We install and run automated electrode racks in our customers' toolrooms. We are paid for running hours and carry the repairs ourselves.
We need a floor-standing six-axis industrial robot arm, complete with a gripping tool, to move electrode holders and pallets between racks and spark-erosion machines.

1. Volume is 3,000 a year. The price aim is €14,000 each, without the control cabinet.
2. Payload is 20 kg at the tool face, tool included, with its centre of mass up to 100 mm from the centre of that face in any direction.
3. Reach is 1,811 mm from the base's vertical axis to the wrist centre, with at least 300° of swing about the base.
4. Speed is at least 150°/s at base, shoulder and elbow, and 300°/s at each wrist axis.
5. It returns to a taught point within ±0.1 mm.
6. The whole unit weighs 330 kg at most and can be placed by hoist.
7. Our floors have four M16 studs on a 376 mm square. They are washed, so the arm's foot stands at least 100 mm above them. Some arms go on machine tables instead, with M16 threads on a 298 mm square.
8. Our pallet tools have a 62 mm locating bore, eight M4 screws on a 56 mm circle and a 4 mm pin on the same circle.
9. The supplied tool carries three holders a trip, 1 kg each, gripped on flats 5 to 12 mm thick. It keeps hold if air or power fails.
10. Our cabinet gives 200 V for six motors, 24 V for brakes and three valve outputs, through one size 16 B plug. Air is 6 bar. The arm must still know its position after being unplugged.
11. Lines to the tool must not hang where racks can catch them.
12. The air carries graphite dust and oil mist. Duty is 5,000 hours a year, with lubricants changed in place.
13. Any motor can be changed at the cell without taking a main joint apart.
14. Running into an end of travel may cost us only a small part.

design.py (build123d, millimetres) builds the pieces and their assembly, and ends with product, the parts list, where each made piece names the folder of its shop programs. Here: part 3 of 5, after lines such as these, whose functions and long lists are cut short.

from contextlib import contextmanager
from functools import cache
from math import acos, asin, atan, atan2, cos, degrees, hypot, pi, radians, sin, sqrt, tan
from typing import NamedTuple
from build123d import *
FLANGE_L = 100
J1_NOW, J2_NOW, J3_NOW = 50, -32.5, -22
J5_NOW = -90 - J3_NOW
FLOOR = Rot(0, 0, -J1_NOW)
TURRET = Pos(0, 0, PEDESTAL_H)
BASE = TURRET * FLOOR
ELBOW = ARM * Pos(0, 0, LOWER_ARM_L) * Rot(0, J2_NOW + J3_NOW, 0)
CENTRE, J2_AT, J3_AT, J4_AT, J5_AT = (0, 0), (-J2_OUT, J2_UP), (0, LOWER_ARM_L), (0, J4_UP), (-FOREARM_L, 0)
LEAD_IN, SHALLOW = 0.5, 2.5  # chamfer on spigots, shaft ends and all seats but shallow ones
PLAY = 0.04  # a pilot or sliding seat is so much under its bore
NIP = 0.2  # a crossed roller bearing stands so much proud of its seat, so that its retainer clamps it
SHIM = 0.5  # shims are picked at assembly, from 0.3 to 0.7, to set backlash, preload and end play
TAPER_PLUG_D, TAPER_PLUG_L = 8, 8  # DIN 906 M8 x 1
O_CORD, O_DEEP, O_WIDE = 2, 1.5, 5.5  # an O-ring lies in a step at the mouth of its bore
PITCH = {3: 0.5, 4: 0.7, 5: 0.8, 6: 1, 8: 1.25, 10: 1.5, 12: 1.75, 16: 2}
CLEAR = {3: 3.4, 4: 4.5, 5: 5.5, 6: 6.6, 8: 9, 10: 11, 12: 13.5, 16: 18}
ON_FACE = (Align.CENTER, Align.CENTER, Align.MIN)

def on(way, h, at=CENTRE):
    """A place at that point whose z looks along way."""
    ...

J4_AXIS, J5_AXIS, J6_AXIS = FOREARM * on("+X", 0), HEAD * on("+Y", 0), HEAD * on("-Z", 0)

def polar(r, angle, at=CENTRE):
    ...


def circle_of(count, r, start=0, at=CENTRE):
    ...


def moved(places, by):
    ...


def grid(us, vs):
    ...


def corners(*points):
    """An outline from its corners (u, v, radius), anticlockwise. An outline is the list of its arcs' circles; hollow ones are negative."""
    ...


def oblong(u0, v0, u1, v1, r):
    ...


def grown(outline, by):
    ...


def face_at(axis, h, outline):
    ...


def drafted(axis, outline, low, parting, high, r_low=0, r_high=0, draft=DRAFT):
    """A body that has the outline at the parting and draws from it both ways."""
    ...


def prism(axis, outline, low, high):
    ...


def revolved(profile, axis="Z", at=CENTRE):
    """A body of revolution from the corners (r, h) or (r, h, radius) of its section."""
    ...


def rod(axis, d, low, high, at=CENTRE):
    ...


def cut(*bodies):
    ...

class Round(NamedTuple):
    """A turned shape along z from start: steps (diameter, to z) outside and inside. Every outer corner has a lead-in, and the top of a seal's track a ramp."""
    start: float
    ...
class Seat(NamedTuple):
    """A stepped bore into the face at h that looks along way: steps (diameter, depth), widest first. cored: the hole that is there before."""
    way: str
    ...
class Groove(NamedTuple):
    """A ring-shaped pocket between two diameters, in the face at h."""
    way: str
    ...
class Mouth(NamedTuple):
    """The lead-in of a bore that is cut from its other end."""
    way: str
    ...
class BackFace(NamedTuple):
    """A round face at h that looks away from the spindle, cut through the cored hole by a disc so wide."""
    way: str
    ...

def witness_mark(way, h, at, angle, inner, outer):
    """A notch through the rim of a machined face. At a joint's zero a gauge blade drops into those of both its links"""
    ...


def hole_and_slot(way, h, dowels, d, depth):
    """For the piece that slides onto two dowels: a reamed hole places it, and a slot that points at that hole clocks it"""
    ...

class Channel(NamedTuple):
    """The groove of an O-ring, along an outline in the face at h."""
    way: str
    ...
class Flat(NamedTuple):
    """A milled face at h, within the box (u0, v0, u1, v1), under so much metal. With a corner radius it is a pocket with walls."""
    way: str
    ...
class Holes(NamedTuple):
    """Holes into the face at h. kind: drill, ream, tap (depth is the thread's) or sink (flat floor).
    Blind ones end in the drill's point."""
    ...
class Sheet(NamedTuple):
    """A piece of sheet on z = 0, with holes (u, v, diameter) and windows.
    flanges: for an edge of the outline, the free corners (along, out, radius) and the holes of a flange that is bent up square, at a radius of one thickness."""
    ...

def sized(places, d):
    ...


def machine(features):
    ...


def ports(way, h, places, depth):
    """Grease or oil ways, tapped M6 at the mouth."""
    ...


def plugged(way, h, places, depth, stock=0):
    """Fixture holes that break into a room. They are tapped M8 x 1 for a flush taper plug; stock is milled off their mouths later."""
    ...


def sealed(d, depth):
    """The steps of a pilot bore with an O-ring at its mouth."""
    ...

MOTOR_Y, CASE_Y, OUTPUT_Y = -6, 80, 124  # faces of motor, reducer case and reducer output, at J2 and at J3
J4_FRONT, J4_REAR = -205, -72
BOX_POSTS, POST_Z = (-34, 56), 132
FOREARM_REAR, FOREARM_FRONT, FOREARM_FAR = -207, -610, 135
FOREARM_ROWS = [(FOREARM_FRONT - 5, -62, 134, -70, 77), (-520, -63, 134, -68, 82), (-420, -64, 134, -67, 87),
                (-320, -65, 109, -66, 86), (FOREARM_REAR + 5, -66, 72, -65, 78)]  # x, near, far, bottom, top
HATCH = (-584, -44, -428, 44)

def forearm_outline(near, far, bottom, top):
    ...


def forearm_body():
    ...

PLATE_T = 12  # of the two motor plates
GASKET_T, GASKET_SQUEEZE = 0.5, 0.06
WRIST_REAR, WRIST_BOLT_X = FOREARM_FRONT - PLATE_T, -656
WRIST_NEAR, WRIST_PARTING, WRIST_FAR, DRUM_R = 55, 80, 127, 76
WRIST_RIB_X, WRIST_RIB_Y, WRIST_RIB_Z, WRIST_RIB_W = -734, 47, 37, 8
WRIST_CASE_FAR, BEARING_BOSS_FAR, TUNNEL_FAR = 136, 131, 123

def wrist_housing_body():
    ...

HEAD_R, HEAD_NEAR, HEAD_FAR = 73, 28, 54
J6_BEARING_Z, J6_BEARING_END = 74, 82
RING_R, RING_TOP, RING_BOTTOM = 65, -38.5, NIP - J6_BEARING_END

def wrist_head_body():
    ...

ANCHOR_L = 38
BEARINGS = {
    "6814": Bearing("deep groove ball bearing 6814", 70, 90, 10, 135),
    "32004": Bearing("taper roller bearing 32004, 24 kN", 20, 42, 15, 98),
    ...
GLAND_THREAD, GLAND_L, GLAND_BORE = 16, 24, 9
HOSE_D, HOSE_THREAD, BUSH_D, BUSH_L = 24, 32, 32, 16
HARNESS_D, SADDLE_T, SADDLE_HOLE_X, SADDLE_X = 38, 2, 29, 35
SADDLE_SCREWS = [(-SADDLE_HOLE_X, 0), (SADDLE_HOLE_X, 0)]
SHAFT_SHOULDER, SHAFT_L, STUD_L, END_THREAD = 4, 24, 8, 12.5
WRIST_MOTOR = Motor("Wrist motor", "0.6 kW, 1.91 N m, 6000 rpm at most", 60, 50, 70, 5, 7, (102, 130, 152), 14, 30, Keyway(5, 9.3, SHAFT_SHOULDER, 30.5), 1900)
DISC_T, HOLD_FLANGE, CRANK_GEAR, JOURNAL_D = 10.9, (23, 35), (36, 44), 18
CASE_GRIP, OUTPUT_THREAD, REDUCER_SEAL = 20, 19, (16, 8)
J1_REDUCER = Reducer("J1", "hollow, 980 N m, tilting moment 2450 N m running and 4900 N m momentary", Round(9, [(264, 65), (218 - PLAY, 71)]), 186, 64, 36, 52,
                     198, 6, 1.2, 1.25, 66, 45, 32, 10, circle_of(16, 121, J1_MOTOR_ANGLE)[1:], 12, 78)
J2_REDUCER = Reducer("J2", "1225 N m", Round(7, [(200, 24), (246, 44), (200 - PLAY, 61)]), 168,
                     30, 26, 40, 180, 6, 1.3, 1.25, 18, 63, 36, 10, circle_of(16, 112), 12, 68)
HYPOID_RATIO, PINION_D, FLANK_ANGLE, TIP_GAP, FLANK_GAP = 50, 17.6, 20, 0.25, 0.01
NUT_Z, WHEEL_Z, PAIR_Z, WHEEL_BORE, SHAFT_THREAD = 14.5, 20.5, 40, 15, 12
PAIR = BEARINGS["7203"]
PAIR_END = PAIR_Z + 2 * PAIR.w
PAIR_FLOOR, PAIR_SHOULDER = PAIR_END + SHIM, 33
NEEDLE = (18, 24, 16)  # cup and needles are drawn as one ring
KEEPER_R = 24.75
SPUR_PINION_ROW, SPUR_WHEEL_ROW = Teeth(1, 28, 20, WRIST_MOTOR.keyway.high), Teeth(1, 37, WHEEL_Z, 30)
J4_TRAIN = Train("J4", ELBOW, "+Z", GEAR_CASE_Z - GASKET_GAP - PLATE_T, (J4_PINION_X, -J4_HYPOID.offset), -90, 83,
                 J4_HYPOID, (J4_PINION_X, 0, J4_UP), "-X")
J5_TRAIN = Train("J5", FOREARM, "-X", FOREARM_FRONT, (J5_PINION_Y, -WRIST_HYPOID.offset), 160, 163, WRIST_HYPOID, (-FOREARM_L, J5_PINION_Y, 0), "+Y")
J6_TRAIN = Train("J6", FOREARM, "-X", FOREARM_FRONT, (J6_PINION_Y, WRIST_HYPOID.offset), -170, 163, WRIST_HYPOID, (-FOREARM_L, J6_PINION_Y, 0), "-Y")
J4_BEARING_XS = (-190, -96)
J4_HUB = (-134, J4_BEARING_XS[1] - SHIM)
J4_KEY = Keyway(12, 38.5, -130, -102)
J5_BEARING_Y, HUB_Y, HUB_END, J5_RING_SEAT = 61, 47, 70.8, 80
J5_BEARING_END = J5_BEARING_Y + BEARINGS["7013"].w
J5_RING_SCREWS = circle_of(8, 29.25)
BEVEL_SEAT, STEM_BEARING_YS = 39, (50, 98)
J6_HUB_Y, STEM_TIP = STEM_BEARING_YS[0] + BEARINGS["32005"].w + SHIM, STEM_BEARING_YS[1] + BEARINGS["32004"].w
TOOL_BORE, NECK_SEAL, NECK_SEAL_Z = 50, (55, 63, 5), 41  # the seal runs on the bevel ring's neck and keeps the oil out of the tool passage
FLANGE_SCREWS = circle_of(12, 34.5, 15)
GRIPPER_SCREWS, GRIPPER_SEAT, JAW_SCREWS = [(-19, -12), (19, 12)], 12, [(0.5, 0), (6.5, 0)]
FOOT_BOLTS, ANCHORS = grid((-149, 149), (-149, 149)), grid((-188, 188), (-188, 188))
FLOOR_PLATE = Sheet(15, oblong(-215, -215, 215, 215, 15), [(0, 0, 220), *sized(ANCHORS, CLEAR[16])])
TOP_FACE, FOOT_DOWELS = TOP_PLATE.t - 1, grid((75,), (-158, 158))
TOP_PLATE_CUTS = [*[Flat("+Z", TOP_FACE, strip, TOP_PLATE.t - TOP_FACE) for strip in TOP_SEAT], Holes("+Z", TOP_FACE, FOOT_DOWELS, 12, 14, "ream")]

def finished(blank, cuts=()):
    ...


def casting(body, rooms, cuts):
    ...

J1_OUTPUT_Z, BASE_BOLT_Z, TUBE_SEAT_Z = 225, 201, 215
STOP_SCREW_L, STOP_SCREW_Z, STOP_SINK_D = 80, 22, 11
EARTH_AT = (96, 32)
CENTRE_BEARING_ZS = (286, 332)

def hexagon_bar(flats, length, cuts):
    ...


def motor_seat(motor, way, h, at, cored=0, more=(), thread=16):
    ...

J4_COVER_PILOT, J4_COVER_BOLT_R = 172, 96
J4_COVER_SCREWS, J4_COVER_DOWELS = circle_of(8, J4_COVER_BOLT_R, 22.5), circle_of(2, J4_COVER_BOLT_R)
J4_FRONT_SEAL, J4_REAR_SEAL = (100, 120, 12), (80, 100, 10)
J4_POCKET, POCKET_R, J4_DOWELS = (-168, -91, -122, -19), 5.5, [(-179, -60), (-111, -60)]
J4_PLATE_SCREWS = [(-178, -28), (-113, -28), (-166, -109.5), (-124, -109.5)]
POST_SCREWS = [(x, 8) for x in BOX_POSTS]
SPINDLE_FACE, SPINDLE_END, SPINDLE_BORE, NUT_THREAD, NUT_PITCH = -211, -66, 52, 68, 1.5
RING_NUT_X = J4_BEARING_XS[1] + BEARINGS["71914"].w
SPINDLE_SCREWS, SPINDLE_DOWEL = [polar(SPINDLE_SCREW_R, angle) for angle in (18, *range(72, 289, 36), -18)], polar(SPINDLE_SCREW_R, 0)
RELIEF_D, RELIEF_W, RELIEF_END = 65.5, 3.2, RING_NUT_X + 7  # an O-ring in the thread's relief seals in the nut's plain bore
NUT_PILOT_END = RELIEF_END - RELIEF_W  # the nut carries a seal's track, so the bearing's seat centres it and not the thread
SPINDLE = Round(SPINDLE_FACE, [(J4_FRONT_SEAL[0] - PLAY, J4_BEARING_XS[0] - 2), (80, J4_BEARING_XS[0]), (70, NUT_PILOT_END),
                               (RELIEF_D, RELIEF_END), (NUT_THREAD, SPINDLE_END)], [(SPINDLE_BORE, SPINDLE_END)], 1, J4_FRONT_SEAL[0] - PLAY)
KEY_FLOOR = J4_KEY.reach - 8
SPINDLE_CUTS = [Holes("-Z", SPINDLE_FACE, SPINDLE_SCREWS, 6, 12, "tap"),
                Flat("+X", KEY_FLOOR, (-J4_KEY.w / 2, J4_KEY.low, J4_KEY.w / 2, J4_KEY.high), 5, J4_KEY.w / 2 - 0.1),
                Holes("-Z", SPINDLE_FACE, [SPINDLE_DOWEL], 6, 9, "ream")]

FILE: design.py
SPACER = Round(J4_BEARING_XS[0] + BEARINGS["71914"].w, [(79, J4_HUB[0] - SHIM)], [(70.2, J4_HUB[0] - SHIM)])
RING_NUT = Round(RING_NUT_X, [(J4_REAR_SEAL[0], SPINDLE_END + 1)],
                 [(70 + PLAY, NUT_PILOT_END), (RELIEF_D + 2 * O_DEEP, RELIEF_END + 0.5), (NUT_THREAD, SPINDLE_END + 1)], track=J4_REAR_SEAL[0])
RING_NUT_CUTS = [Holes("+Z", SPINDLE_END + 1, circle_of(4, 36.5), 3, 4)]
J4_COVER_T = 7
J4_COVER = Round(J4_BEARING_XS[1] - 4, [(116, J4_REAR - 8), (J4_COVER_PILOT - 3 * PLAY, J4_REAR), (206, J4_REAR + J4_COVER_T)],
                 [(90, J4_BEARING_XS[1]), (BEARINGS["71914"].od, J4_REAR + J4_COVER_T)], 1)
J4_COVER_CUTS = [Holes("+Z", J4_REAR + J4_COVER_T, J4_COVER_SCREWS, CLEAR[6], J4_COVER_T + 1),
                 *hole_and_slot("+Z", J4_REAR + J4_COVER_T, J4_COVER_DOWELS, 6, J4_COVER_T + 1)]
KEEPER = Sheet(5, oblong(-22, -22, 22, 22, 5), [(0, 0, PAIR_SHOULDER), *sized(circle_of(4, KEEPER_R, 45), CLEAR[4])])


def make_j4_spindle():
    return finished(SPINDLE, SPINDLE_CUTS)


def make_j4_key():
    with BuildPart() as key:  # DIN 6885 A 12 x 8 x 28
        add(prism("X", grown(oblong(*SPINDLE_CUTS[1].box, SPINDLE_CUTS[1].r), -0.01), KEY_FLOOR, J4_KEY.reach))
    return key.part


def make_j4_spacer():
    return finished(SPACER)


def make_ring_nut():
    return finished(RING_NUT, RING_NUT_CUTS)


def make_j4_cover():
    return finished(J4_COVER, J4_COVER_CUTS)


def make_bearing_keeper():
    return finished(KEEPER)


def plate_cuts(way, h, trains, screws, d, dowels):
    """The motors' threads are blind, for oil lies behind them."""
    return [*[feature for train in trains for feature in motor_seat(WRIST_MOTOR, way, h, train.motor_at(), PINION_HOLE, thread=8.5)],
            Holes(way, h, screws, CLEAR[d], PLATE_T + 1), *hole_and_slot(way, h, dowels, 6, PLATE_T + 1)]


PINION_HOLE = 32
COVER_SCREWS, COVER_FRONT, COVER_STAY_Y = [(-168, -178), (-122, -178)], -193, -145

J4_PLATE = Sheet(PLATE_T, corners((COVER_FRONT, -190, 6), (-104, -190, 6), (-104, -12, 26), (COVER_FRONT, -12, 12)), [(*J4_TRAIN.motor_at(), PINION_HOLE)])
J4_PLATE_CUTS = [*plate_cuts("-Z", 0, [J4_TRAIN], J4_PLATE_SCREWS, 5, J4_DOWELS), Holes("-Z", 0, COVER_SCREWS, 5, PLATE_T + 2, "tap")]
J4_PLATE_STAY = Holes("-X", COVER_FRONT, [(COVER_STAY_Y, PLATE_T / 2)], 5, 10, "tap")
J4_GASKET = Sheet(GASKET_T, corners((-187, -116, 6), (-104, -116, 6), (-104, -12, 26), (-187, -12, 6)),
                  sized(J4_PLATE_SCREWS + J4_DOWELS, 6.5), [oblong(*J4_POCKET, POCKET_R)])


def make_j4_motor_plate():
    return finished(J4_PLATE, [*J4_PLATE_CUTS, J4_PLATE_STAY])


def make_j4_gasket():
    return finished(J4_GASKET)


# The J4 motor cover lies on its near face: u is the elbow's x, v its -z.
COVER_Y, COVER_T, COVER_GLANDS = -200, 2.5, [(-80, 40), (-80, -11)]
COVER_TOP, COVER_STAY_Z = J4_TRAIN.h + PLATE_T - COVER_T, J4_TRAIN.h + PLATE_T / 2
MOTOR_COVER = Sheet(
    COVER_T, sized([(-186, -COVER_TOP), (-66, -COVER_TOP), (-66, -92), (-52, -92), (-52, 45), (-66, 45), (-66, 50), (-186, 50), (-186, 45),
                    (COVER_FRONT + COVER_T, 45), (COVER_FRONT + COVER_T, -92), (-186, -92)], 0),
    [(x, -z, GLAND_THREAD + 0.5) for x, z in COVER_GLANDS], [],
    {0: ([(0, 30, 4), (120, 30, 4)], [(x + 186, y - COVER_Y - 2 * COVER_T, 6) for x, y in COVER_SCREWS]),
     6: ([(0, 88, 4), (120, 88, 4)], []),
     9: ([(0, 98, 4), (43, 168, 4), (136, 168, 4), (146, 50, 30), (137, 10, 10)], [(45 + COVER_STAY_Z, COVER_STAY_Y - COVER_Y - 2 * COVER_T, 6)])})


def make_j4_motor_cover():
    return finished(MOTOR_COVER)


# ---------------------------------------------------------------- valve box
BRACKET_T, BOX_WALL, BOX_DRAFT = 5, 3, 1.5
BOX_FLOOR, BOX_SEAM, BOX_TOP, BOX_SKIRT, BOX_NEAR, BOX_FAR = POST_Z + BRACKET_T, 237, 326, 4, -140, -35
BOX_OUTLINE, BOX_RIB = oblong(-48, BOX_NEAR, 123, BOX_FAR, 12), oblong(-41, BOX_NEAR - 2, -34, BOX_NEAR + 8, 3)
BOX_INSIDE = BOX_FLOOR + BOX_WALL
PILLARS, PILLAR_FLATS, PILLAR_L = [(-24, -87), (100, -100)], 10, BOX_TOP - BOX_FLOOR - 2 * BOX_WALL
PILLAR_CUTS = [Holes("-Z", 0, [CENTRE], 5, 13, "tap"), Holes("+Z", PILLAR_L, [CENTRE], 5, 13, "tap")]
BOX_GLANDS, HOSE_AT = [(40, 198), (40, 169)], (88, 266)
BOX_GATE, GATE_RELIEF_D = (36, -87), 12  # the bracket has a hole under the vestige of the tub's gate
EXHAUST = (102, -60, 8)  # lets the valves' spent air out through the floor
VALVE_AT, VALVE_SCREWS, VALVE_XS, VALVE_TOP = (10, -82), [(0, -31), (0, 31)], (-13, 0, 13), BOX_INSIDE + 42
BOARD_AT, BOARD_SIZE, BOARD_T, BOARD_SCREWS, BOARD_LIFT = (64, -87), (50, 80), 1.6, grid((-20.5, 20.5), (-35.5, 35.5)), 5
BOARD_TOP, BOARD_INLET, BOARD_OUTLETS = BOX_INSIDE + BOARD_LIFT + BOARD_T, (0, 30), grid((-14, 0, 14), (-24,))
BRACKET = Sheet(BRACKET_T, [(-42, -132, 6), (104, -138, 0), (112, -148, 0), (122, -148, 0), (122, -30, 0), (112, -30, 0), (68, 15, 6), (-42, 15, 6)],
                [*sized(POST_SCREWS, CLEAR[8]), *sized(PILLARS, CLEAR[5]), EXHAUST, (*BOX_GATE, GATE_RELIEF_D)], [], {3: ([(0, 184, 5), (118, 184, 5)], [])})
# The hose guard is screwed to the back of the bracket's flange. It lies on its top: u is the elbow's x, v its -y.
BRACKET_BACK, GUARD_T, GUARD_TOP, GUARD_SCREWS = 122 + 2 * BRACKET_T, 3, 296, [(-90, 262), (-50, 262)]
HOSE_GUARD = Sheet(GUARD_T, sized([(-50, -72), (123, -72), (123, -66), (129, -66), (129, 26), (-50, 26)], 0), [], [],
                   {0: ([(0, 56, 6), (173, 56, 6)], []),
                    3: ([(0, 56, 6), (170, 56, 6), (170, 6, 6), (92, 6, 3)], [(66 - y, GUARD_TOP - 2 * GUARD_T - z, CLEAR[5]) for y, z in GUARD_SCREWS])})
BRACKET_CUTS = [Holes("-Z", 0, moved(VALVE_SCREWS, VALVE_AT), 4, BRACKET_T + 2, "tap"), Holes("-Z", 0, moved(BOARD_SCREWS, BOARD_AT), 3, BRACKET_T + 2, "tap"),
                Holes("+X", BRACKET_BACK, moved(GUARD_SCREWS, (0, -POST_Z)), 5, BRACKET_T + 2, "tap")]
TUB_CUTS = [Holes("-Y", BOX_NEAR, BOX_GLANDS, GLAND_THREAD + 0.5, 7)]
LID_CUTS = [Holes("+Y", BOX_FAR, [HOSE_AT], HOSE_THREAD + 0.5, 6)]


def box_half(rim, end, holes):
    """Outside and room of a half of the box, with a rib near its front corner."""
    way, low, high = (1 if end > rim else -1), min(rim, end), max(rim, end)
    with BuildPart() as outside:
        add(drafted("Z", BOX_OUTLINE, low, rim, high, *(0, 6)[::way], BOX_DRAFT))
        add(drafted("Z", BOX_RIB, *sorted((rim, rim, end - 6 * way)), draft=BOX_DRAFT))
        cut(*[rod("Z", d, *sorted((end, end - way * BOX_WALL)), (u, v)) for u, v, d in holes])
    return outside.part, drafted("Z", grown(BOX_OUTLINE, -BOX_WALL), *sorted((rim, rim, end - way * BOX_WALL)), *(0, 3)[::way], BOX_DRAFT)


def tub_bodies():
    outside, room = box_half(BOX_SEAM, BOX_FLOOR, sized(PILLARS, 6) + sized(moved(VALVE_SCREWS, VALVE_AT),
            5) + sized(moved(BOARD_SCREWS, BOARD_AT), 4) + [EXHAUST])
    return outside, [room]


def lid_bodies():
    half, room = box_half(BOX_SEAM, BOX_TOP, sized(PILLARS, 6))
    rim = BOX_SEAM - BOX_SKIRT
    with BuildPart() as outside:
        add(half)
        for outline in (BOX_OUTLINE, BOX_RIB):
            add(drafted("Z", grown(outline, 3.4), rim, rim, BOX_SEAM + BOX_WALL))
    return outside.part, [room + [drafted("Z", grown(outline, 0.45), rim, rim, BOX_SEAM) for outline in (BOX_OUTLINE, BOX_RIB)]]


def make_box_tub():
    return casting(*tub_bodies(), TUB_CUTS)


def make_box_lid():
    return casting(*lid_bodies(), LID_CUTS)


def make_box_bracket():
    return finished(BRACKET, BRACKET_CUTS)


def make_hose_guard():
    return finished(HOSE_GUARD)


def make_box_pillar():
    return hexagon_bar(PILLAR_FLATS, PILLAR_L, PILLAR_CUTS)


def make_valve_board():
    with BuildPart() as board:
        Box(*BOARD_SIZE, BOARD_T, align=ON_FACE)
        with Locations(*BOARD_SCREWS):
            Hole(1.6)
    return board.part


def make_valve_block():
    with BuildPart() as block:
        Box(40, 72, 6, align=ON_FACE)
        Box(40, 50, 18, align=ON_FACE)
        with Locations(*[(x, 0, 18) for x in VALVE_XS]):
            Box(11, 48, 24, align=ON_FACE)
        with Locations(*VALVE_SCREWS):
            Hole(CLEAR[4] / 2)
    return block.part


# ---------------------------------------------------------------- forearm
FOREARM_WALL, FOREARM_BOLT_X, FOREARM_CORED = 5, -225, 58
FOREARM_SCREW = (6, 25, 11, 1.6)  # thread, length, and the captive washer; each goes straight down the forearm on a holding bit
# A partition and a bulkhead shut the motors off from the hose's channel. The two holes in the bulkhead lie in line with the screws
# behind it and let them through on the driver; then they take the grommets that seal and grip the motors' cables
PARTITION_Y, BULKHEAD_X, GROMMET_D, GROMMETS = 25.5, -391, 24, {"J5": (44, 14), "J6": (44, -14)}
GROMMET_WAYS = [(4, 0, 8), (-5, 0, 6)]  # power, encoder
WRIST_BOLTS, WRIST_DOWELS = grid((32, 117), (-60, 65)), grid((32,), (-47, 52))
# The near lugs of the wrist's bolts: the lower clears the J6 motor by 3 as cast, the upper is milled and clears the J5 motor by 1.5
LUG_Y, LUG_L, LUG_STOCK = 40, 24, 2
WRIST_PLATE_SCREWS, WRIST_PLATE_SINK = [(87, -63), (86, 69), (37, -22), (37, 26)], 5.5
HATCH_WINDOW = oblong(HATCH[0] + 14, HATCH[1] + 14, HATCH[2] - 14, HATCH[3] - 14, 10)
HATCH_SCREWS = grid((HATCH[0] + 7, (HATCH[0] + HATCH[2]) / 2, HATCH[2] - 7), (HATCH[1] + 7, HATCH[3] - 7))
LIP_X = -598  # the near side stops short, so that the hose can swing out
FOREARM_CUTS = [
    Flat("-X", FOREARM_FRONT, (-66, -75, FOREARM_FAR + 3, 82), 5),
    Flat("-X", LIP_X, (-66, -75, 22, 82), LIP_X - FOREARM_FRONT),
    Flat("-X", FOREARM_FRONT + LUG_L + 2, (LUG_Y, 38, LUG_Y + 12, 71.5), LUG_L + 2, 4.5),
    Holes("-X", FOREARM_FRONT, WRIST_BOLTS, 8, 16, "tap"),
    *hole_and_slot("-X", FOREARM_FRONT, WRIST_DOWELS, 6, 9),
    Holes("-X", BULKHEAD_X, list(GROMMETS.values()), GROMMET_D, FOREARM_WALL + 1),
    Flat("+X", FOREARM_REAR, (-72, -72, 87, 87), 5),
    Seat("+X", FOREARM_REAR, CENTRE, [(J4_FRONT_SEAL[0], FOREARM_REAR - SPINDLE_FACE)], 54),
    BackFace("+X", FOREARM_BOLT_X, CENTRE, 97, 4, FOREARM_CORED),
    Holes("+X", SPINDLE_FACE, SPINDLE_SCREWS, CLEAR[6], 16),
    Holes("+X", SPINDLE_FACE, [SPINDLE_DOWEL], 6, 16, "ream"),
    witness_mark("+X", FOREARM_REAR, CENTRE, 90, 74, 86),
    Flat("+Y", FOREARM_FAR, (HATCH[0] - 6, -48, HATCH[2] + 6, 48), 3),
    Holes("+Y", FOREARM_FAR, HATCH_SCREWS, 4, 12, "tap")]


@cache
def forearm_rooms():
    with BuildPart() as core:
        loft([face_at("X", x, grown(forearm_outline(near, far - 3, bottom, top), -FOREARM_WALL)) for x, near, far, bottom, top in FOREARM_ROWS])
        split(bisect_by=Plane.YZ.offset(FOREARM_BOLT_X - 2), keep=Keep.BOTTOM)
        add(rod("X", FOREARM_CORED, FOREARM_BOLT_X - 3, FOREARM_REAR + 6))
        motor_room = oblong(FOREARM_FRONT - 30, PARTITION_Y + FOREARM_WALL, BULKHEAD_X, FOREARM_FAR + 20, 1)
        cut(prism("Z", grown(motor_room, FOREARM_WALL), -95, 95) - prism("Z", motor_room, -95, 95))
        for lug in ((PARTITION_Y - 2, 45, LUG_Y + LUG_STOCK, 95), (PARTITION_Y - 2, -95, LUG_Y, -40), (108, 55, 145, 95), (108, -95, 145, -50)):
            cut(prism("X", oblong(*lug, 6), FOREARM_FRONT - 6, FOREARM_FRONT + LUG_L))  # for the wrist's bolts
        add(prism("Y", HATCH_WINDOW, 100, FOREARM_FAR + 5))
    return [core.part]


def make_forearm():
    return casting(forearm_body(), forearm_rooms(), FOREARM_CUTS)


SIDE_COVER = Sheet(2, oblong(*HATCH, 7), sized(HATCH_SCREWS, CLEAR[4]))
SIDE_GASKET = SIDE_COVER._replace(t=GASKET_T, windows=[HATCH_WINDOW])
# The motor plate is the lid of the wrist's oil room, on screws of its own. It lies metal to metal between housing and forearm,
# with an O-ring on the oil side and flange sealant on the other
WRIST_POCKET, WRIST_JOINT = (55.5, -48, 128, 52), oblong(24, -70, 135, 76, 9)
WRIST_SEAL = grown(oblong(*WRIST_POCKET, POCKET_R), 3)
WRIST_PLATE = Sheet(PLATE_T, WRIST_JOINT, [(*train.motor_at(), PINION_HOLE) for train in (J5_TRAIN, J6_TRAIN)])
WRIST_PLATE_CUTS = [*plate_cuts("+Z", PLATE_T, [J5_TRAIN, J6_TRAIN], WRIST_BOLTS, 8, WRIST_DOWELS),
                    Holes("+Z", PLATE_T, WRIST_PLATE_SCREWS, 9.5, WRIST_PLATE_SINK, "sink"),
                    Holes("+Z", PLATE_T - WRIST_PLATE_SINK, WRIST_PLATE_SCREWS, CLEAR[5], 8)]


def make_side_cover():
    return finished(SIDE_COVER)


def make_wrist_motor_plate():
    return finished(WRIST_PLATE, WRIST_PLATE_CUTS)


def make_side_gasket():
    return finished(SIDE_GASKET)


def make_cable_grommet():
    with BuildPart() as grommet:
        add(Round(-12, [(GROMMET_D + 0.8, 0), (GROMMET_D + 2, 3)]).body())
        for u, v, d in GROMMET_WAYS:
            with Locations((u, v)):
                Hole(d / 2)
    return grommet.part


# ---------------------------------------------------------------- wrist
DRUM_BORE, DRUM_FLOOR, J5_SEAL, J6_SEAL = 126, J5_BEARING_END - NIP, (80, 92, 5), (85, 95, 5)
WRIST_COVER_SCREWS, J5_RETAINER_SCREWS = circle_of(6, 70), circle_of(8, 56, 22.5)
INNER_PANEL_SCREWS = [(-667, 0), (-732, -27), (-732, 27)]
WRIST_HOUSING_CUTS = [
    Seat("+Y", WRIST_FAR, J5_AT, [(154, 0)], 116, 2),
    Seat("+Y", WRIST_FAR, J5_AT, sealed(DRUM_BORE, WRIST_FAR - DRUM_FLOOR), 84),
    Seat("+Y", DRUM_FLOOR, J5_AT, [(BEARINGS["7013"].od, DRUM_FLOOR - J5_BEARING_Y), (J5_SEAL[1], 23)], 84),
    Holes("+Y", WRIST_FAR, moved(WRIST_COVER_SCREWS, J5_AT), 4, 10, "tap"),
    Holes("+Y", DRUM_FLOOR, moved(J5_RETAINER_SCREWS, J5_AT), 6, 12, "tap"),
    *[Flat("+Y", 109, (WRIST_BOLT_X - 22, z, WRIST_BOLT_X, z + 40), WRIST_CASE_FAR - 108, 4.5) for z in (-90, 53)],
    Flat("-Y", WRIST_NEAR, (-915, -82, WRIST_RIB_X - 1, 90), 3),
    Flat("-Y", WRIST_RIB_Y - 1, (WRIST_BOLT_X - 40, -82, WRIST_BOLT_X, 90), 22),
    *[Flat("-Y", WRIST_NEAR, (WRIST_RIB_X - 12, low + 0.5, WRIST_BOLT_X - 0.5, high - 0.5), WRIST_NEAR - WRIST_RIB_Y + 1, 6.5)  # beside and between the ribs
      for low, high in ((-86, -WRIST_RIB_Z - WRIST_RIB_W), (-WRIST_RIB_Z, WRIST_RIB_Z), (WRIST_RIB_Z + WRIST_RIB_W, 92))],
    Holes("-Y", WRIST_NEAR, INNER_PANEL_SCREWS, 4, 9, "tap"),
    Seat("-Y", WRIST_NEAR, J5_AT, [(J5_SEAL[1] - 1, SHALLOW)], 84), Mouth("-Y", WRIST_NEAR, J5_AT, J5_SEAL[1]),
    witness_mark("-Y", WRIST_NEAR, J5_AT, 180, 68, DRUM_R + 2),
    Flat("+X", WRIST_REAR, (20, -77, WRIST_CASE_FAR + 4, 83), 4),
    Flat("+X", J5_TRAIN.level(PAIR_Z), WRIST_POCKET, WRIST_REAR - J5_TRAIN.level(PAIR_Z), POCKET_R),
    Channel("+X", WRIST_REAR, WRIST_SEAL),
    *J5_TRAIN.bores(), *J6_TRAIN.bores(),
    Holes("+X", WRIST_REAR, WRIST_BOLTS, CLEAR[8], 36),
    Holes("+X", WRIST_REAR, WRIST_PLATE_SCREWS, 5, 12, "tap"),
    Holes("+X", WRIST_REAR, WRIST_DOWELS, 6, 9, "ream")]
WRIST_PLUGS = grid((-720, -692), (0,))
WRIST_FIXTURE = plugged("+Y", TUNNEL_FAR, WRIST_PLUGS, 47)


@cache
def wrist_housing_rooms():
    with BuildPart() as gear_room:
        add(revolved([(0, WRIST_NEAR - 3), (42.5, WRIST_NEAR - 3), (43.5, DRUM_FLOOR + 2), (59.5, DRUM_FLOOR + 2, 3), (61, WRIST_FAR + 8), (0, WRIST_FAR + 8)],
                     "Y", J5_AT))
        add([rod("X", 17, -800, WRIST_REAR, train.shaft_at) for train in (J5_TRAIN, J6_TRAIN)])
        add(prism("X", grown(oblong(*WRIST_POCKET, POCKET_R), -2), J5_TRAIN.level(PAIR_Z) + 2, WRIST_REAR + 5))
    with BuildPart() as hollow:
        add(drafted("Y", oblong(-726, -24, -676, 24, 9), WRIST_NEAR - 3, WRIST_NEAR - 3, 66))
        add(drafted("Y", oblong(-766, -54, -664, 56, 16), 62, 62, WRIST_PARTING - 3, 0, 3))
    return [gear_room.part, hollow.part]


def make_wrist_housing():
    return casting(wrist_housing_body(), wrist_housing_rooms(), [*WRIST_FIXTURE, *WRIST_HOUSING_CUTS])


# Pieces on the J5 axis have their z along the forearm's y.
INNER_PANEL = Sheet(2, oblong(-738, -35, -660, 35, 7), sized(INNER_PANEL_SCREWS, CLEAR[4]))  # the J6 retainer swings past its front edge
WRIST_COVER_Y = WRIST_FAR + 6
WRIST_COVER = Round(STEM_BEARING_YS[1], [(53, WRIST_FAR - 3), (DRUM_BORE - PLAY, WRIST_FAR), (150, WRIST_COVER_Y)],
                    [(BEARINGS["32004"].od, STEM_TIP + SHIM), (35, WRIST_FAR - 4), (12, WRIST_COVER_Y)], 1)
WRIST_COVER_CUTS = [Holes("+Z", WRIST_COVER_Y, WRIST_COVER_SCREWS, CLEAR[4], 7), Holes("+Z", WRIST_COVER_Y, [CENTRE], 16, 13, "tap", 1.5)]
J5_RETAINER = Sheet(5, [(0, 0, 62.5)], [(0, 0, 90), *sized(J5_RETAINER_SCREWS, CLEAR[6])])
HEAD_SCREWS, HEAD_SCREW_Y = [polar(64.5, angle) for angle in (-30, *range(-18, 199, 36), 210)], 29
HUB_D, HUB_FACE, BEVEL_ROOM_D, BEVEL_FLOOR, HEAD_O_RING = 140, HUB_Y + O_DEEP, 116, 36.5, 117
HUB_RAMP = (0.6, 1.2)  # short, so that the track runs on for 1.2 beyond the seal's lip
J5_HUB = Round(HUB_Y, [(BEVEL_ROOM_D, HUB_FACE), (HUB_D - 3 * PLAY, HEAD_FAR), (J5_SEAL[0], J5_BEARING_Y), (BEARINGS["7013"].bore, HUB_END)],
               [(41, STEM_BEARING_YS[0]), (BEARINGS["32005"].od, HUB_END)], track=J5_SEAL[0], ramp=HUB_RAMP)
J5_HUB_CUTS = [Holes("+Z", HUB_END, J5_RING_SCREWS, 5, 10, "tap"), Holes("+Z", HEAD_FAR, [(x, -z) for x, z in HEAD_SCREWS], 5, 9, "tap")]


def make_inner_panel():
    return finished(INNER_PANEL)


def make_wrist_cover():
    return finished(WRIST_COVER, WRIST_COVER_CUTS)


def make_j5_retainer():
    return finished(J5_RETAINER)


def make_j5_hub():
    return finished(J5_HUB, J5_HUB_CUTS)


J6_RETAINER_SCREWS, HEAD_PLUGS, HEAD_PLUG_Y = circle_of(8, 53.5, 22.5), grid((-28, 28), (-58,)), -54
WEAR_RING_D, WEAR_RING_SEAT, HEAD_CEILING = 55, NECK_SEAL_Z - 1, NECK_SEAL_Z + NECK_SEAL[2]
WRIST_HEAD_CUTS = [
    Flat("+Y", HEAD_FAR, (-77, -90, 77, 77), 5),
    Seat("+Y", HEAD_FAR, CENTRE, [(HUB_D, HEAD_FAR - HUB_FACE), (HEAD_O_RING + 2 * O_CORD, HEAD_FAR - HUB_Y), (BEVEL_ROOM_D, HEAD_FAR - BEVEL_FLOOR)]),
    Groove("+Y", BEVEL_FLOOR, CENTRE, 90, BEVEL_ROOM_D, 4.3),  # for the bevel wheel's teeth
    Holes("+Y", HUB_FACE, HEAD_SCREWS, CLEAR[5], 22),
    witness_mark("+Y", HEAD_FAR, CENTRE, -90, 75, 87),
    Flat("-Z", RING_BOTTOM, (-68, -68, 68, 60), 4),
    Seat("-Z", RING_BOTTOM, CENTRE, [*sealed(BEARINGS["8008"].od, BEARINGS["8008"].w - NIP), (89.5, -RING_BOTTOM - HEAD_CEILING)], 48),
    Seat("-Z", -HEAD_CEILING, CENTRE, [(NECK_SEAL[1], HEAD_CEILING - WEAR_RING_SEAT), (WEAR_RING_D, 10.5)], 48),
    Holes("-Z", RING_BOTTOM, J6_RETAINER_SCREWS, 3, 9, "tap"),
    Holes("-Y", HEAD_SCREW_Y - 3, HEAD_SCREWS, 9.5, 3, "sink"),
    Holes("-Y", -RING_R, HEAD_PLUGS, 14, RING_R + HEAD_PLUG_Y, "sink"),
    *ports("-Y", HEAD_PLUG_Y, HEAD_PLUGS, 24),
    Holes("-X", -RING_R, HEAD_PLUGS[:1], 12, RING_R + HEAD_PLUG_Y, "sink"),
    Holes("-X", HEAD_PLUG_Y, HEAD_PLUGS[:1], 6, 9, "tap")]  # for a tool's cable guide


@cache
def wrist_head_rooms():
    with BuildPart() as core:
        add(revolved([(0, RING_BOTTOM - 5), (43, RING_BOTTOM - 5), (42, -48, 3), (25, -48), (24.5, -34), (0, -34)]))
        add(revolved([(0, BEVEL_FLOOR + 2), (46, BEVEL_FLOOR + 2), (48, 35), (55, 35, 3), (56, HEAD_FAR + 6), (0, HEAD_FAR + 6)], "Y"))
    return [core.part]


def make_wrist_head():
    return casting(wrist_head_body(), wrist_head_rooms(), WRIST_HEAD_CUTS)


# Pieces on the J6 axis have their z from the wrist centre toward the tool.
TOOL_PILOT, TOOL_SCREWS, TOOL_PIN, FLANGE_SCREW_Z = 62, circle_of(8, 28, 22.5), (28, 0), 88
FLANGE_O_RING = 75
FLANGE = Round(J6_BEARING_Z + NIP, [(FLANGE_O_RING, J6_BEARING_Z + O_DEEP), (BEARINGS["8008"].bore, J6_BEARING_END), (J6_SEAL[0], FLANGE_L - 5),
                                    (TOOL_PILOT - PLAY, FLANGE_L)], [(56, J6_BEARING_Z + 3.5), (TOOL_BORE, FLANGE_L)], 0.3, J6_SEAL[0])
FLANGE_CUTS = [Holes("+Z", FLANGE_L - 5, FLANGE_SCREWS, 6, FLANGE_L - 5 - FLANGE_SCREW_Z, "sink"), Holes("+Z", FLANGE_SCREW_Z, FLANGE_SCREWS, CLEAR[3], 15),
               Holes("+Z", FLANGE_L, TOOL_SCREWS, 4, 8, "tap"), Holes("+Z", FLANGE_L, [TOOL_PIN], 4, 6, "ream"),
               witness_mark("+Z", FLANGE_L - 5, CENTRE, 0, 37, 44)]
J6_RETAINER_Z, J6_SEAL_Z = 93, 87
J6_RETAINER = Round(J6_BEARING_END, [(116, J6_RETAINER_Z)], [(90, J6_SEAL_Z), (J6_SEAL[1], J6_RETAINER_Z)])
J6_RETAINER_CUTS = [Holes("+Z", J6_RETAINER_Z, J6_RETAINER_SCREWS, 6, 3, "sink"), Holes("+Z", J6_RETAINER_Z - 3, J6_RETAINER_SCREWS, CLEAR[3], 9),
                    witness_mark("+Z", J6_RETAINER_Z, CENTRE, 0, 51, 60),
                    Flat("-Y", -HEAD_FAR, (-23, J6_BEARING_END - 1, 23, J6_RETAINER_Z + 1), 4.5)]  # the flat passes the wrist housing
WEAR_RING = Round(36, [(WEAR_RING_D - 0.1, WEAR_RING_SEAT), (NECK_SEAL[1] - 0.2, NECK_SEAL_Z)],
                  [(TOOL_BORE, NECK_SEAL_Z)], 0.3)  # the neck seal holds its collar


def make_tool_flange():
    return finished(FLANGE, FLANGE_CUTS)


def make_j6_retainer():
    return finished(J6_RETAINER, J6_RETAINER_CUTS)


def make_wear_ring():
    return finished(WEAR_RING)


# ---------------------------------------------------------------- gripper head
STEM_D, STEM_BORE, STEM_END, STEM_SCREWS = 42, 26, 159, [polar(17, angle) for angle in (-45, 0, 135, 180)]
STEM_DOWELS = circle_of(2, 17, 67.5)
ADAPTER = Round(FLANGE_L - 4, [(68, FLANGE_L + 6), (STEM_D - PLAY, STEM_END)], [(TOOL_PILOT, FLANGE_L), (BUSH_D, FLANGE_L + BUSH_L + 1), (STEM_BORE, STEM_END)])
ADAPTER_CUTS = [Holes("-Z", FLANGE_L, TOOL_SCREWS, CLEAR[4], 7), Holes("-Z", FLANGE_L, [TOOL_PIN], 4, 7, "ream"),
                Holes("+Z", STEM_END, STEM_SCREWS, 4, 11, "tap"), Holes("+Z", STEM_END, STEM_DOWELS, 4, 5.5, "ream")]
BLOCK = (-64, -25, STEM_END - 3), (46, 25, STEM_END + 35)
BLOCK_END, BLOCK_MID, STEM_SCREW_Z = BLOCK[1][2], (BLOCK[0][2] + BLOCK[1][2]) / 2, STEM_END + 21
SLOT_FLOOR = BLOCK_END - 8  # the lower gripper stands in a slot
BLOCK_CUTS = [
    Seat("-Z", BLOCK[0][2], CENTRE, [(STEM_D, 3)]), Holes("-Z", STEM_END, [CENTRE], 20, 22), *hole_and_slot("-Z", STEM_END, STEM_DOWELS, 4, 5),
    Flat("+Z", SLOT_FLOOR, (-29, -27, 29, 27), BLOCK_END - SLOT_FLOOR),
    Holes("+Z", SLOT_FLOOR, STEM_SCREWS, 8, SLOT_FLOOR - STEM_SCREW_Z, "sink"), Holes("+Z", STEM_SCREW_Z, STEM_SCREWS, CLEAR[4], 22),
    Holes("+Z", SLOT_FLOOR, GRIPPER_SCREWS, 4, 10, "tap"),
    Holes("+Y", BLOCK[1][1], [(0, BLOCK_MID)], 17, 45),  # way out for the air tubes
    Holes("+X", BLOCK[1][0], [(u, BLOCK_MID + v) for u, v in GRIPPER_SCREWS], 4, 10, "tap"),
    Holes("-X", BLOCK[0][0], [(u, BLOCK_MID - v) for u, v in GRIPPER_SCREWS], 4, 10, "tap")]
FINGER_W, FINGER_FOOT = 12, 5
FINGER = corners((-10, 0, 0.5), (11, 0, 0.5), (11, FINGER_FOOT, 0.5), (-5, FINGER_FOOT, 2.7), (-5, 26, 3), (-7, 38, 1), (-10, 38, 0.5))
FINGER_CUTS = [Holes("-Z", 0, JAW_SCREWS, CLEAR[3], FINGER_FOOT + 1)]


def make_gripper_adapter():
    return finished(ADAPTER, ADAPTER_CUTS)


def make_gripper_block():
    (x0, y0, z0), (x1, y1, z1) = BLOCK
    with BuildPart() as block:
        add(prism("Z", oblong(x0, y0, x1, y1, 0), z0, z1))
        machine(BLOCK_CUTS)
    return block.part


def make_finger():
    with BuildPart() as finger:
        add(prism("Y", FINGER, -FINGER_W / 2, FINGER_W / 2))
        machine(FINGER_CUTS)
    return finger.part


# ---------------------------------------------------------------- the pieces
YELLOW, DARK, GREY = "#e8c314 paint", "#2b2d2f paint", "#c4c9c9 paint"
IRON, CAST_ALU, ALU, SHEET_ALU = "cast iron", "aluminium A356", "aluminium 6061-T6", "aluminium 5052-H32"
GEAR_STEEL, C45, MILD = "case-hardening steel 16MnCr5", "steel C45", "mild steel S235"
PIECES = {name: {"folder": name.lower().replace(" ", "_"), "material": material, "finish": finish} for material, finish, names in [
    (MILD, DARK, ["Floor plate", "Column", "Top plate", "Connector panel"]),
    (IRON, DARK, ["Base"]),
    (IRON, YELLOW, ["Turret", "Lower arm"]),
    (CAST_ALU, YELLOW, ["Elbow casing", "Forearm", "Wrist housing", "Wrist head"]),
    (ALU, YELLOW, ["J4 cover", "Wrist cover", "J4 motor plate", "Wrist motor plate"]),
    (ALU, "black paint", ["Gripper adapter", "Gripper block"]),
    (ALU, "aluminium", ["Box pillar", "Clamp bar"]),
    (SHEET_ALU, YELLOW, ["Side cover", "Inner panel", "Hose guard"]),
    (GEAR_STEEL, "ground steel", ["Centre gear", "Centre wheel", "J1 pinion", "J2 input gear", "J3 input gear", "Spur pinion", "Spur wheel"]),
    ("alloy steel 42CrMo4", "blackened steel", ["J4 spindle"]),
    (C45, "steel", ["J4 spacer", "Draw nut"]),
    (C45, "blackened steel", ["Cable tube", "J5 hub", "Ring nut", "Tool flange", "J6 retainer", "Stop block", "Stop pin", "Buffer pin"]),
    (C45, "nickel", ["Finger"]),
    (MILD, "steel", ["Bearing keeper", "J5 retainer"]),
    (MILD, YELLOW, ["J4 motor cover", "Riser bracket"]),
    (MILD, GREY, ["Box bracket"]),
    ("ABS", "#e8c314 plastic", ["Shoulder hood", "Elbow hood"]),
    ("ABS", "#c4c9c9 plastic", ["Box tub", "Box lid"]),
    ("PTFE", "white plastic", ["Wear ring"]),
    ("card", "dark grey plastic", ["J4 gasket", "Side gasket"]),  # oil-proof gasket paper, rubber-bound fibre
    ("FR4", "green plastic", ["Valve board"])] for name in names}

# ---------------------------------------------------------------- where each copy sits, in the order of assembly
PLACES, BODIES, JOINS, JOINTS, COUPLES, DRIVES, FLOWS, LEADS = {}, {"base": []}, [], [], [], [], [], {}
BENCHES = [[]]  # the steps of the product, and of the groups that are being built aside


def bought(name, sold_as, material=None, finish=None, grams=None, threads=None):
    entry = {"bought": sold_as, "material": material, "finish": finish, "grams": grams, "threads": threads}
    PIECES[name] = {key: value for key, value in entry.items() if value}
    return name


def threads(male, d, z0, z1, places=(CENTRE,), pitch=None):
    return [{"male": male, "d": d, "pitch": pitch or PITCH[d], "from": [*at, z0], "to": [*at, z1]} for at in places]


def spot(frame, *p):
    return list((frame * Pos(*p)).position)


def heading(frame, *d):
    return list((Vector(spot(frame, *d)) - frame.position).normalized())


def copy(name, body, place):
    PLACES.setdefault(name, []).append(place)
    BODIES.setdefault(body, []).append(f"{name}-{len(PLACES[name])}")
    return BODIES[body][-1]


def put(copies, place, travel):
    """The copies come in along the place's z: from above it, or from below if travel is negative."""
    BENCHES[-1].append({"put": copies, "from": heading(place, 0, 0, travel), "travel": abs(travel)} if BENCHES[-1] else {"put": copies})
    return copies


def fit(name, body, place, travel=60, pressed_in=None):
    [new] = put([copy(name, body, place)], place, travel)
    if pressed_in:
        JOINS.append([new, pressed_in, "press"])
    return new


@contextmanager
def aside(name, place, travel):
    BENCHES.append([])
    yield
    steps = BENCHES.pop()
    BENCHES[-1].append({"group": name, "steps": steps})
    put(["@" + name], place, travel)


def screws(d, length, body, frame, way, h, places, button=False):
    # Every screw and nut of a joint or drive goes in with thread locker, which is not listed as a join
    name = bought(f"{'Button' if button else 'Cap'} screw M{d}x{length}", f"{'ISO7380' if button else 'ISO4762'} M{d}x{length}", finish="blackened steel")
    return put([copy(name, body, frame * on(way, h, at)) for at in places], frame * on(way, h), length + 4)


def o_ring(bore, body, mouth):
    return fit(bought(f"O ring {bore}", f"ORING {bore}x{O_CORD}"), body, mouth * Pos(0, 0, -O_DEEP / 2), 20)


def lip_seal(sizes, body, air_side, housing, travel=-30):
    d, od, w = sizes
    name = bought(f"Lip seal {d}x{od}x{w}", f"rotary shaft seal {d} x {od} x {w}, type A, nbr",
                  "rubber NBR", "black rubber", round((od * od - d * d) * w / 580))
    return fit(name, body, air_side, travel, housing)


def shim(bore, od, body, place, travel):
    fit(bought(f"Shim {bore}x{od}", f"shim ring {bore} x {od} x {SHIM}, steel", "steel", "steel", round((od * od - bore * bore) / 325, 1)), body, place, travel)


def harness_clamp(body, place):
    fit(bought("Harness clamp", f"rubber-lined saddle clamp for a {HARNESS_D} mm harness", "steel", "zinc steel", 40), body, place, 30)
    screws(6, 12, body, place, "+Z", SADDLE_T, SADDLE_SCREWS)


def bearing(code, outer_body, inner_body, place, travel, shaft=None):
    b = BEARINGS[code]
    sold_as = f"{b.kind}, {b.bore} x {b.od} x {b.w}"
    _, inner = put([copy(bought(f"Bearing {code} {ring} ring", sold_as, "bearing steel", "ground steel", b.grams / 2), body, place)
                    for ring, body in (("outer", outer_body), ("inner", inner_body))], place, travel)
    if shaft:
        JOINS.append([inner, shaft, "press"])


def hinge(name, carrier, place, limits=None, now=0, moves=None):
    JOINTS.append({"name": name, "type": "hinge", "on": carrier, "moves": moves or name, "at": spot(place, 0, 0, 0), "axis": heading(place, 0, 0, 1)})
    if limits:
        JOINTS[-1]["range"] = [limit - now for limit in limits]


def couple(follows, drive, ratio, between, **more):
    COUPLES.append({"follows": follows, "drive": drive, "ratio": ratio, "between": between, **more})


def meshed(place, teeth, mate, mate_teeth):
    """The place of a gear, turned about its axis until its teeth fall into those of its mate."""
    seen, back = (mate.inverse() * place).position, (place.inverse() * mate).position
    return place * Rot(0, 0, degrees(atan2(back.Y, back.X) + atan2(seen.Y, seen.X) * mate_teeth / teeth) + 180 / teeth)

def motor(m, axis, body, flange, shaft):
    """The four parts of a servo motor; its rotor turns on a hinge of its own."""
    sold_as = f"AC servo motor 200 V {m.rating}, with oil-tight shaft, 24 V brake and absolute encoder"
    thread = threads(False, 5, m.shaft_l, m.shaft_l - END_THREAD) if m is WRIST_MOTOR else threads(True, 8, SHAFT_L, SHAFT_L + STUD_L)
    parts = put([copy(bought(f"{m.name} stator", sold_as, "steel", "black paint", 0.6 * m.grams), body, flange),
                 copy(bought(f"{m.name} rotor", sold_as, "alloy steel", "steel", 0.22 * m.grams, thread), f"{axis} rotor", shaft),
                 copy(bought(f"{m.name} brake", sold_as, "steel", "dark grey paint", 0.15 * m.grams), body, flange),
                 copy(bought(f"{m.name} encoder", sold_as, "plastic", "#c0281e plastic", 0.03 * m.grams), body, flange)], flange, -60)
    hinge(f"{axis} rotor", body, shaft)
    for name, (plug, way) in ((axis, m.lead()), (f"{axis} encoder", m.encoder_lead())):
        LEADS[name] = [body, spot(flange, *plug), heading(flange, *(-v for v in way))]
    return parts[:2]


def drive(axis, by, rated, peak, speed, **more):
    DRIVES.append({"joint": axis, "by": by, "rated": rated, "peak": peak, "speed": speed, "brake": True, **more})


def main_drive(m, axis, body, frame, way, h, at, socket_angle, shaft, gear_name, gear):
    """Draw nut, input gear and bolt go on the motor, and the motor over its O-ring into the casting."""
    mouth, end = frame * on(way, h, at), gear.blank.outside[-1][1]
    o_ring(m.pilot, body, mouth)
    with aside(f"{axis} motor", mouth, 120):
        by = motor(m, axis, body, mouth * Rot(180, 0, 0) * Rot(0, 0, socket_angle), shaft)
        fit("Draw nut", f"{axis} rotor", shaft * Pos(0, 0, SHAFT_L))
        fit(gear_name, f"{axis} rotor", shaft)
        screws(5, 35 if end > 60 else 12, f"{axis} rotor", shaft, "+Z", end, [CENTRE])
    screws(m.bolt, 25, body, mouth, "+Z", m.flange_t, m.bolts())
    return by


def build_centre_gear():
    sun = fit("Centre gear", "J1 centre gear", BASE)
    put([copy(bought("Centre key", "parallel key DIN 6885 A 5 x 5 x 10", "steel", "steel", 2), "J1 centre gear", BASE)], BASE * Rot(0, 90, 0), 20)
    fit("Centre wheel", "J1 centre gear", BASE, 40, sun)
    bearing("6814", "turret", "J1 centre gear", BASE * Pos(0, 0, CENTRE_BEARING_ZS[1]), 30, sun)
    return sun


def reducer(r, case_body, case, carrier_body, carrier, sense, grams):
    """The reducer goes into its casting and is bolted there. sense: how the case turns about the carrier's z when the joint turns by one."""
    sold_as = f"two-stage cycloidal reducer, {r.rating}, {r.pins} pins"

    def part(name, body, place, mass, thread=None, finish="ground steel"):
        return copy(bought(f"{r.name} reducer {name}", sold_as, "bearing steel", finish, round(mass), thread), body, place)

    crank_places = [carrier * Pos(*at) for at in r.cranks()]
    disc_places = [carrier * Pos(side * r.throw, 0) for side in (1, -1)]
    shell = part("case", case_body, case, 0.37 * grams, finish="black paint")
    output = part("carrier", carrier_body, carrier, 0.42 * grams, threads(False, r.output_bolt, 0, OUTPUT_THREAD, r.output_bolts()))
    cranks = [part("crank", f"{r.name} crank {k}", place, 380) for k, place in enumerate(crank_places, 1)]
    discs = [part(f"disc {k}", f"{r.name} disc {k}", place, 0.07 * grams) for k, place in zip("AB", disc_places)]
    # the hollow reducer comes with the lower bearing of the centre gear under its crank gears
    rings = [part(f"{ring} ring", body, BASE * Pos(0, 0, CENTRE_BEARING_ZS[0]), BEARINGS["6814"].grams / 2)
             for ring, body in (("outer", carrier_body), ("inner", "J1 centre gear")) if r is J1_REDUCER]
    o_ring(r.pilot_d(), case_body, case * Pos(0, 0, r.face_z()) * Rot(180, 0, 0))
    parts = [shell, output, *cranks, *discs, *rings]
    if rings:  # on the bench the gear's upper end stands on the anvil while that bearing is pressed on; then gear and reducer go in as one
        with aside("J1 gear unit", case, -100):
            sun = build_centre_gear()
            put(parts, case, -100)
            JOINS.append([rings[1], sun, "press"])
    else:
        put(parts, case, -100)
    screws(r.case_bolt, 35, case_body, case * Rot(180, 0, 0), "+Z", CASE_GRIP - r.face_z(), [(u, -v) for u, v in r.case_bolts])
    for k, place in enumerate(crank_places, 1):
        hinge(f"{r.name} crank {k}", carrier_body, place * Pos(0, 0, r.foot))
    for k, place in enumerate(disc_places):
        hinge(f"{r.name} disc {'AB'[k]}", f"{r.name} crank 1", place * Pos(*r.cranks()[0], r.disc_z(k) + DISC_T / 2))
    couple(f"{r.name} disc A", r.name, -sense * r.pins, [discs[0], output if r is J2_REDUCER else shell], unit=True)
    for k, crank in enumerate(cranks, 1):
        couple(f"{r.name} crank {k}", f"{r.name} disc A", -1, [crank, discs[0]], unit=True)
    couple(f"{r.name} disc B", f"{r.name} crank 1", -1, [discs[1], cranks[0]], unit=True)
    lip_seal((r.carrier_d, r.carrier_d + REDUCER_SEAL[0], REDUCER_SEAL[1]), case_body, case * Pos(0, 0, r.case.start), f"{r.name} reducer case-1")


def grease_ports(body, inlet, outlet_body, outlet):
    fit(NIPPLE, body, inlet, 20)
    fit(PLUG, outlet_body, outlet, 20)
    FLOWS.append({"of": "grease", "bar": 0.3, "in": spot(inlet, 0, 0, -14), "out": spot(outlet, 0, 0, -14), "bore": 4})


def hard_stop(name, rubber, body, mouth):
    pin = fit(name, body, mouth)
    screws(6, STOP_SCREW_L, body, mouth, "+Z", STOP_SCREW_Z, [CENTRE])
    fit(rubber, body, mouth, 60, pin)


def gland(name, body, place, wall):
    fit(name, body, place, 30)
    fit(GLAND_NUT, body, place * Pos(0, 0, -wall - 5), -12)


def hypoid_set(train):
    return f"hypoid gear pair for {train.name}, {HYPOID_RATIO} to 1, case hardened, ring and pinion lapped together"


def pinion_shaft(train, body, housing, grams):
    """Needle bearing, shaft with its pair of bearings, keeper, spur wheel and nut. The shim brings the outer rings up against the keeper."""
    axis, turning = train.shaft(), f"{train.name} pinion"
    fit(bought("Needle bearing", "drawn cup needle bearing HK1816, 18 x 24 x 16", "bearing steel", "steel", 18),
        body, axis * Pos(0, 0, train.needle_end - NEEDLE[2]), -train.needle_end, housing)
    shim(PAIR_SHOULDER, PAIR.od, body, axis * Pos(0, 0, PAIR_END), -PAIR_END)
    with aside(f"{train.name} pinion shaft", axis, -train.head()[1]):
        shaft = fit(bought(f"{train.name} hypoid pinion", hypoid_set(train), "alloy steel", "ground steel",
                           grams, threads(True, SHAFT_THREAD, NUT_Z - 1, WHEEL_Z + 1, pitch=1)), turning, axis)
        for z in (PAIR_END - PAIR.w, PAIR_Z):
            bearing("7203", body, turning, axis * Pos(0, 0, z), -60, shaft)
        put([copy(bought("Wheel key", "parallel key DIN 6885 B 5 x 5 x 14", "steel", "steel", 3), turning, axis)], axis * Rot(0, 90, 0), 20)
    if train is not J6_TRAIN:  # it is screwed into its ring's teeth; J6's ring is laid on afterwards
        BENCHES[-1][-1].update(lead=train.hypoid.lead, at=spot(axis, 0, 0, 0))
    fit("Bearing keeper", body, axis * Pos(0, 0, PAIR_Z - KEEPER.t), -40)
    # The heads are low, for J5's spur pinion turns over one of them
    screws(4, 16, body, train.frame, train.back(), train.level(PAIR_Z - KEEPER.t), train.keeper_screws(), button=True)
    wheel = fit("Spur wheel", turning, axis, -40)
    fit(bought("Shaft nut", f"ISO4035 M{SHAFT_THREAD}x1"), turning, axis * Pos(0, 0, NUT_Z), -20)
    hinge(turning, body, axis * Pos(0, 0, PAIR_Z))
    return wheel


def wrist_drive(train, body, wheel, socket_angle):
    flange, turning = train.frame * on(train.way, train.h, train.motor_at()), f"{train.name} rotor"
    shaft = meshed(flange, SPUR_PINION_ROW.count, train.shaft(), SPUR_WHEEL_ROW.count)
    o_ring(WRIST_MOTOR.pilot, body, flange * Rot(180, 0, 0))
    with aside(f"{train.name} motor", flange, -60):
        by = motor(WRIST_MOTOR, train.name, body, flange * Rot(0, 0, socket_angle), shaft)
        pinion = fit("Spur pinion", turning, shaft)
        fit(bought("Pinion washer", "large washer ISO 7094 M5", "steel", "zinc steel", 4), turning, shaft * Pos(0, 0, SPUR_PINION_ROW.high))
        screws(5, 12, turning, shaft, "+Z", SPUR_PINION_ROW.high + 2, [CENTRE])
    screws(5, 14, body, flange, "-Z", -WRIST_MOTOR.flange_t, WRIST_MOTOR.bolts())
    couple(turning, f"{train.name} pinion", -SPUR_WHEEL_ROW.count / SPUR_PINION_ROW.count, [pinion, wheel])
    return by


def dowels(d, length, body, frame, way, h, places, seat):
    for at in places:
        fit(bought(f"Dowel {d}x{length}", f"ISO2338 {d}x{length}"), body, frame * on(way, h, at), 30, seat)


NIPPLE = bought("Grease nipple", "grease nipple DIN 71412 A M6", "steel", "zinc steel", 4, threads(True, 6, 0, -6))
PLUG = bought("Oil plug", "low-head screw plug M6 with sealing washer", "steel", "blackened steel", 3, threads(True, 6, 0, -7))
TAPER_PLUG = bought("Taper plug", "taper screw plug DIN906 M8x1, steel, hexagon socket 4, with thread sealant", MILD, "blackened steel", 2.5,
                    threads(True, TAPER_PLUG_D, 0, -TAPER_PLUG_L, pitch=1))
STOP_SLEEVE = bought("Stop sleeve", "buffer sleeve 20 x 28 x 28, nbr, 90 Shore A", "rubber NBR", "black rubber", 11)
STOP_BUFFER = bought("Stop buffer", "rubber buffer cap 56 x 40, bore 22, nbr, 90 Shore A", "rubber NBR", "black rubber", 95)
SIGHT_GLASS = bought("Sight glass", "oil sight glass M16 x 1.5 with sealing ring", "aluminium", "#c9a58c paint", 9, threads(True, 16, 0, -8, pitch=1.5))
GLAND = bought("Gland", "cable gland M16 x 1.5, 5 to 9 mm", "PA6", "black plastic", 8, threads(True, GLAND_THREAD, 0, -9, pitch=1.5))
AIR_FITTING = bought("Air fitting", "bulkhead push-in fitting M16 x 1.5 for 8 mm tube", "brass", "nickel", 35, PIECES[GLAND]["threads"])
SIGNAL_CONNECTOR = bought("Signal connector", "circular bulkhead connector M16, keyed, 5 poles 4 A, with plug",
                          "PA6", "black plastic", 16, PIECES[GLAND]["threads"])
GLAND_NUT = bought("Gland nut", "lock nut M16 x 1.5", "brass", "nickel", 6, threads(False, GLAND_THREAD, 0, 5, pitch=1.5))

J1_AXIS, J2_AXIS, J3_AXIS = TURRET * on("+Z", J1_OUTPUT_Z), TURRET * on("-Y", OUTPUT_Y, J2_AT), ELBOW * on("-Y", OUTPUT_Y)
hinge("J1", "base", J1_AXIS, (-170, 170), J1_NOW, "turret")
hinge("J2", "turret", TURRET * on("-Y", 0, J2_AT), (-100, 160), J2_NOW, "lower arm")
# Between lower arm and elbow J3 turns 300 degrees, from stop to stop. Counted from the horizon, with J2's travel, that gives the controller's -185 to 273.
hinge("J3", "lower arm", ELBOW * on("+Y", 0), (-105, 195), J2_NOW + J3_NOW, "elbow")
hinge("J4", "elbow", J4_AXIS, (-200, 200), 0, "forearm")
# These are the bare wrist's ranges; with the tool hose in it, programs keep J5 within 140 and J6 within 270 each way
hinge("J5", "forearm", J5_AXIS, (-180, 180), J5_NOW, "wrist")
hinge("J6", "wrist", J6_AXIS * Pos(0, 0, FLANGE_L), (-450, 450), 0, "flange")


def build_pedestal():
    plate = fit("Floor plate", "base", FLOOR)
    column = fit("Column", "base", FLOOR * Pos(0, 0, FLOOR_PLATE.t))
    top = fit("Top plate", "base", BASE * Pos(0, 0, -TOP_FACE))
    JOINS.extend([[column, plate, "weld"], [top, column, "weld"]])  # MAG fillets of 6
    dowels(12, 30, "base", BASE, "+Z", -TOP_PLATE_CUTS[-1].depth, FOOT_DOWELS, top)
    for name, sold_as, z in (("Anchor stud", f"ROD M16x{ANCHOR_L}", ANCHOR_L), ("Foot washer", "ISO7089 M16", FLOOR_PLATE.t),
                             ("Anchor nut", "ISO4032 M16", FLOOR_PLATE.t + 3)):
        put([copy(bought(name, sold_as), "base", FLOOR * on("+Z", z, at)) for at in ANCHORS], FLOOR, 40)


EARTH = BASE * on("-Z", BASE_BOLT_Z, EARTH_AT)
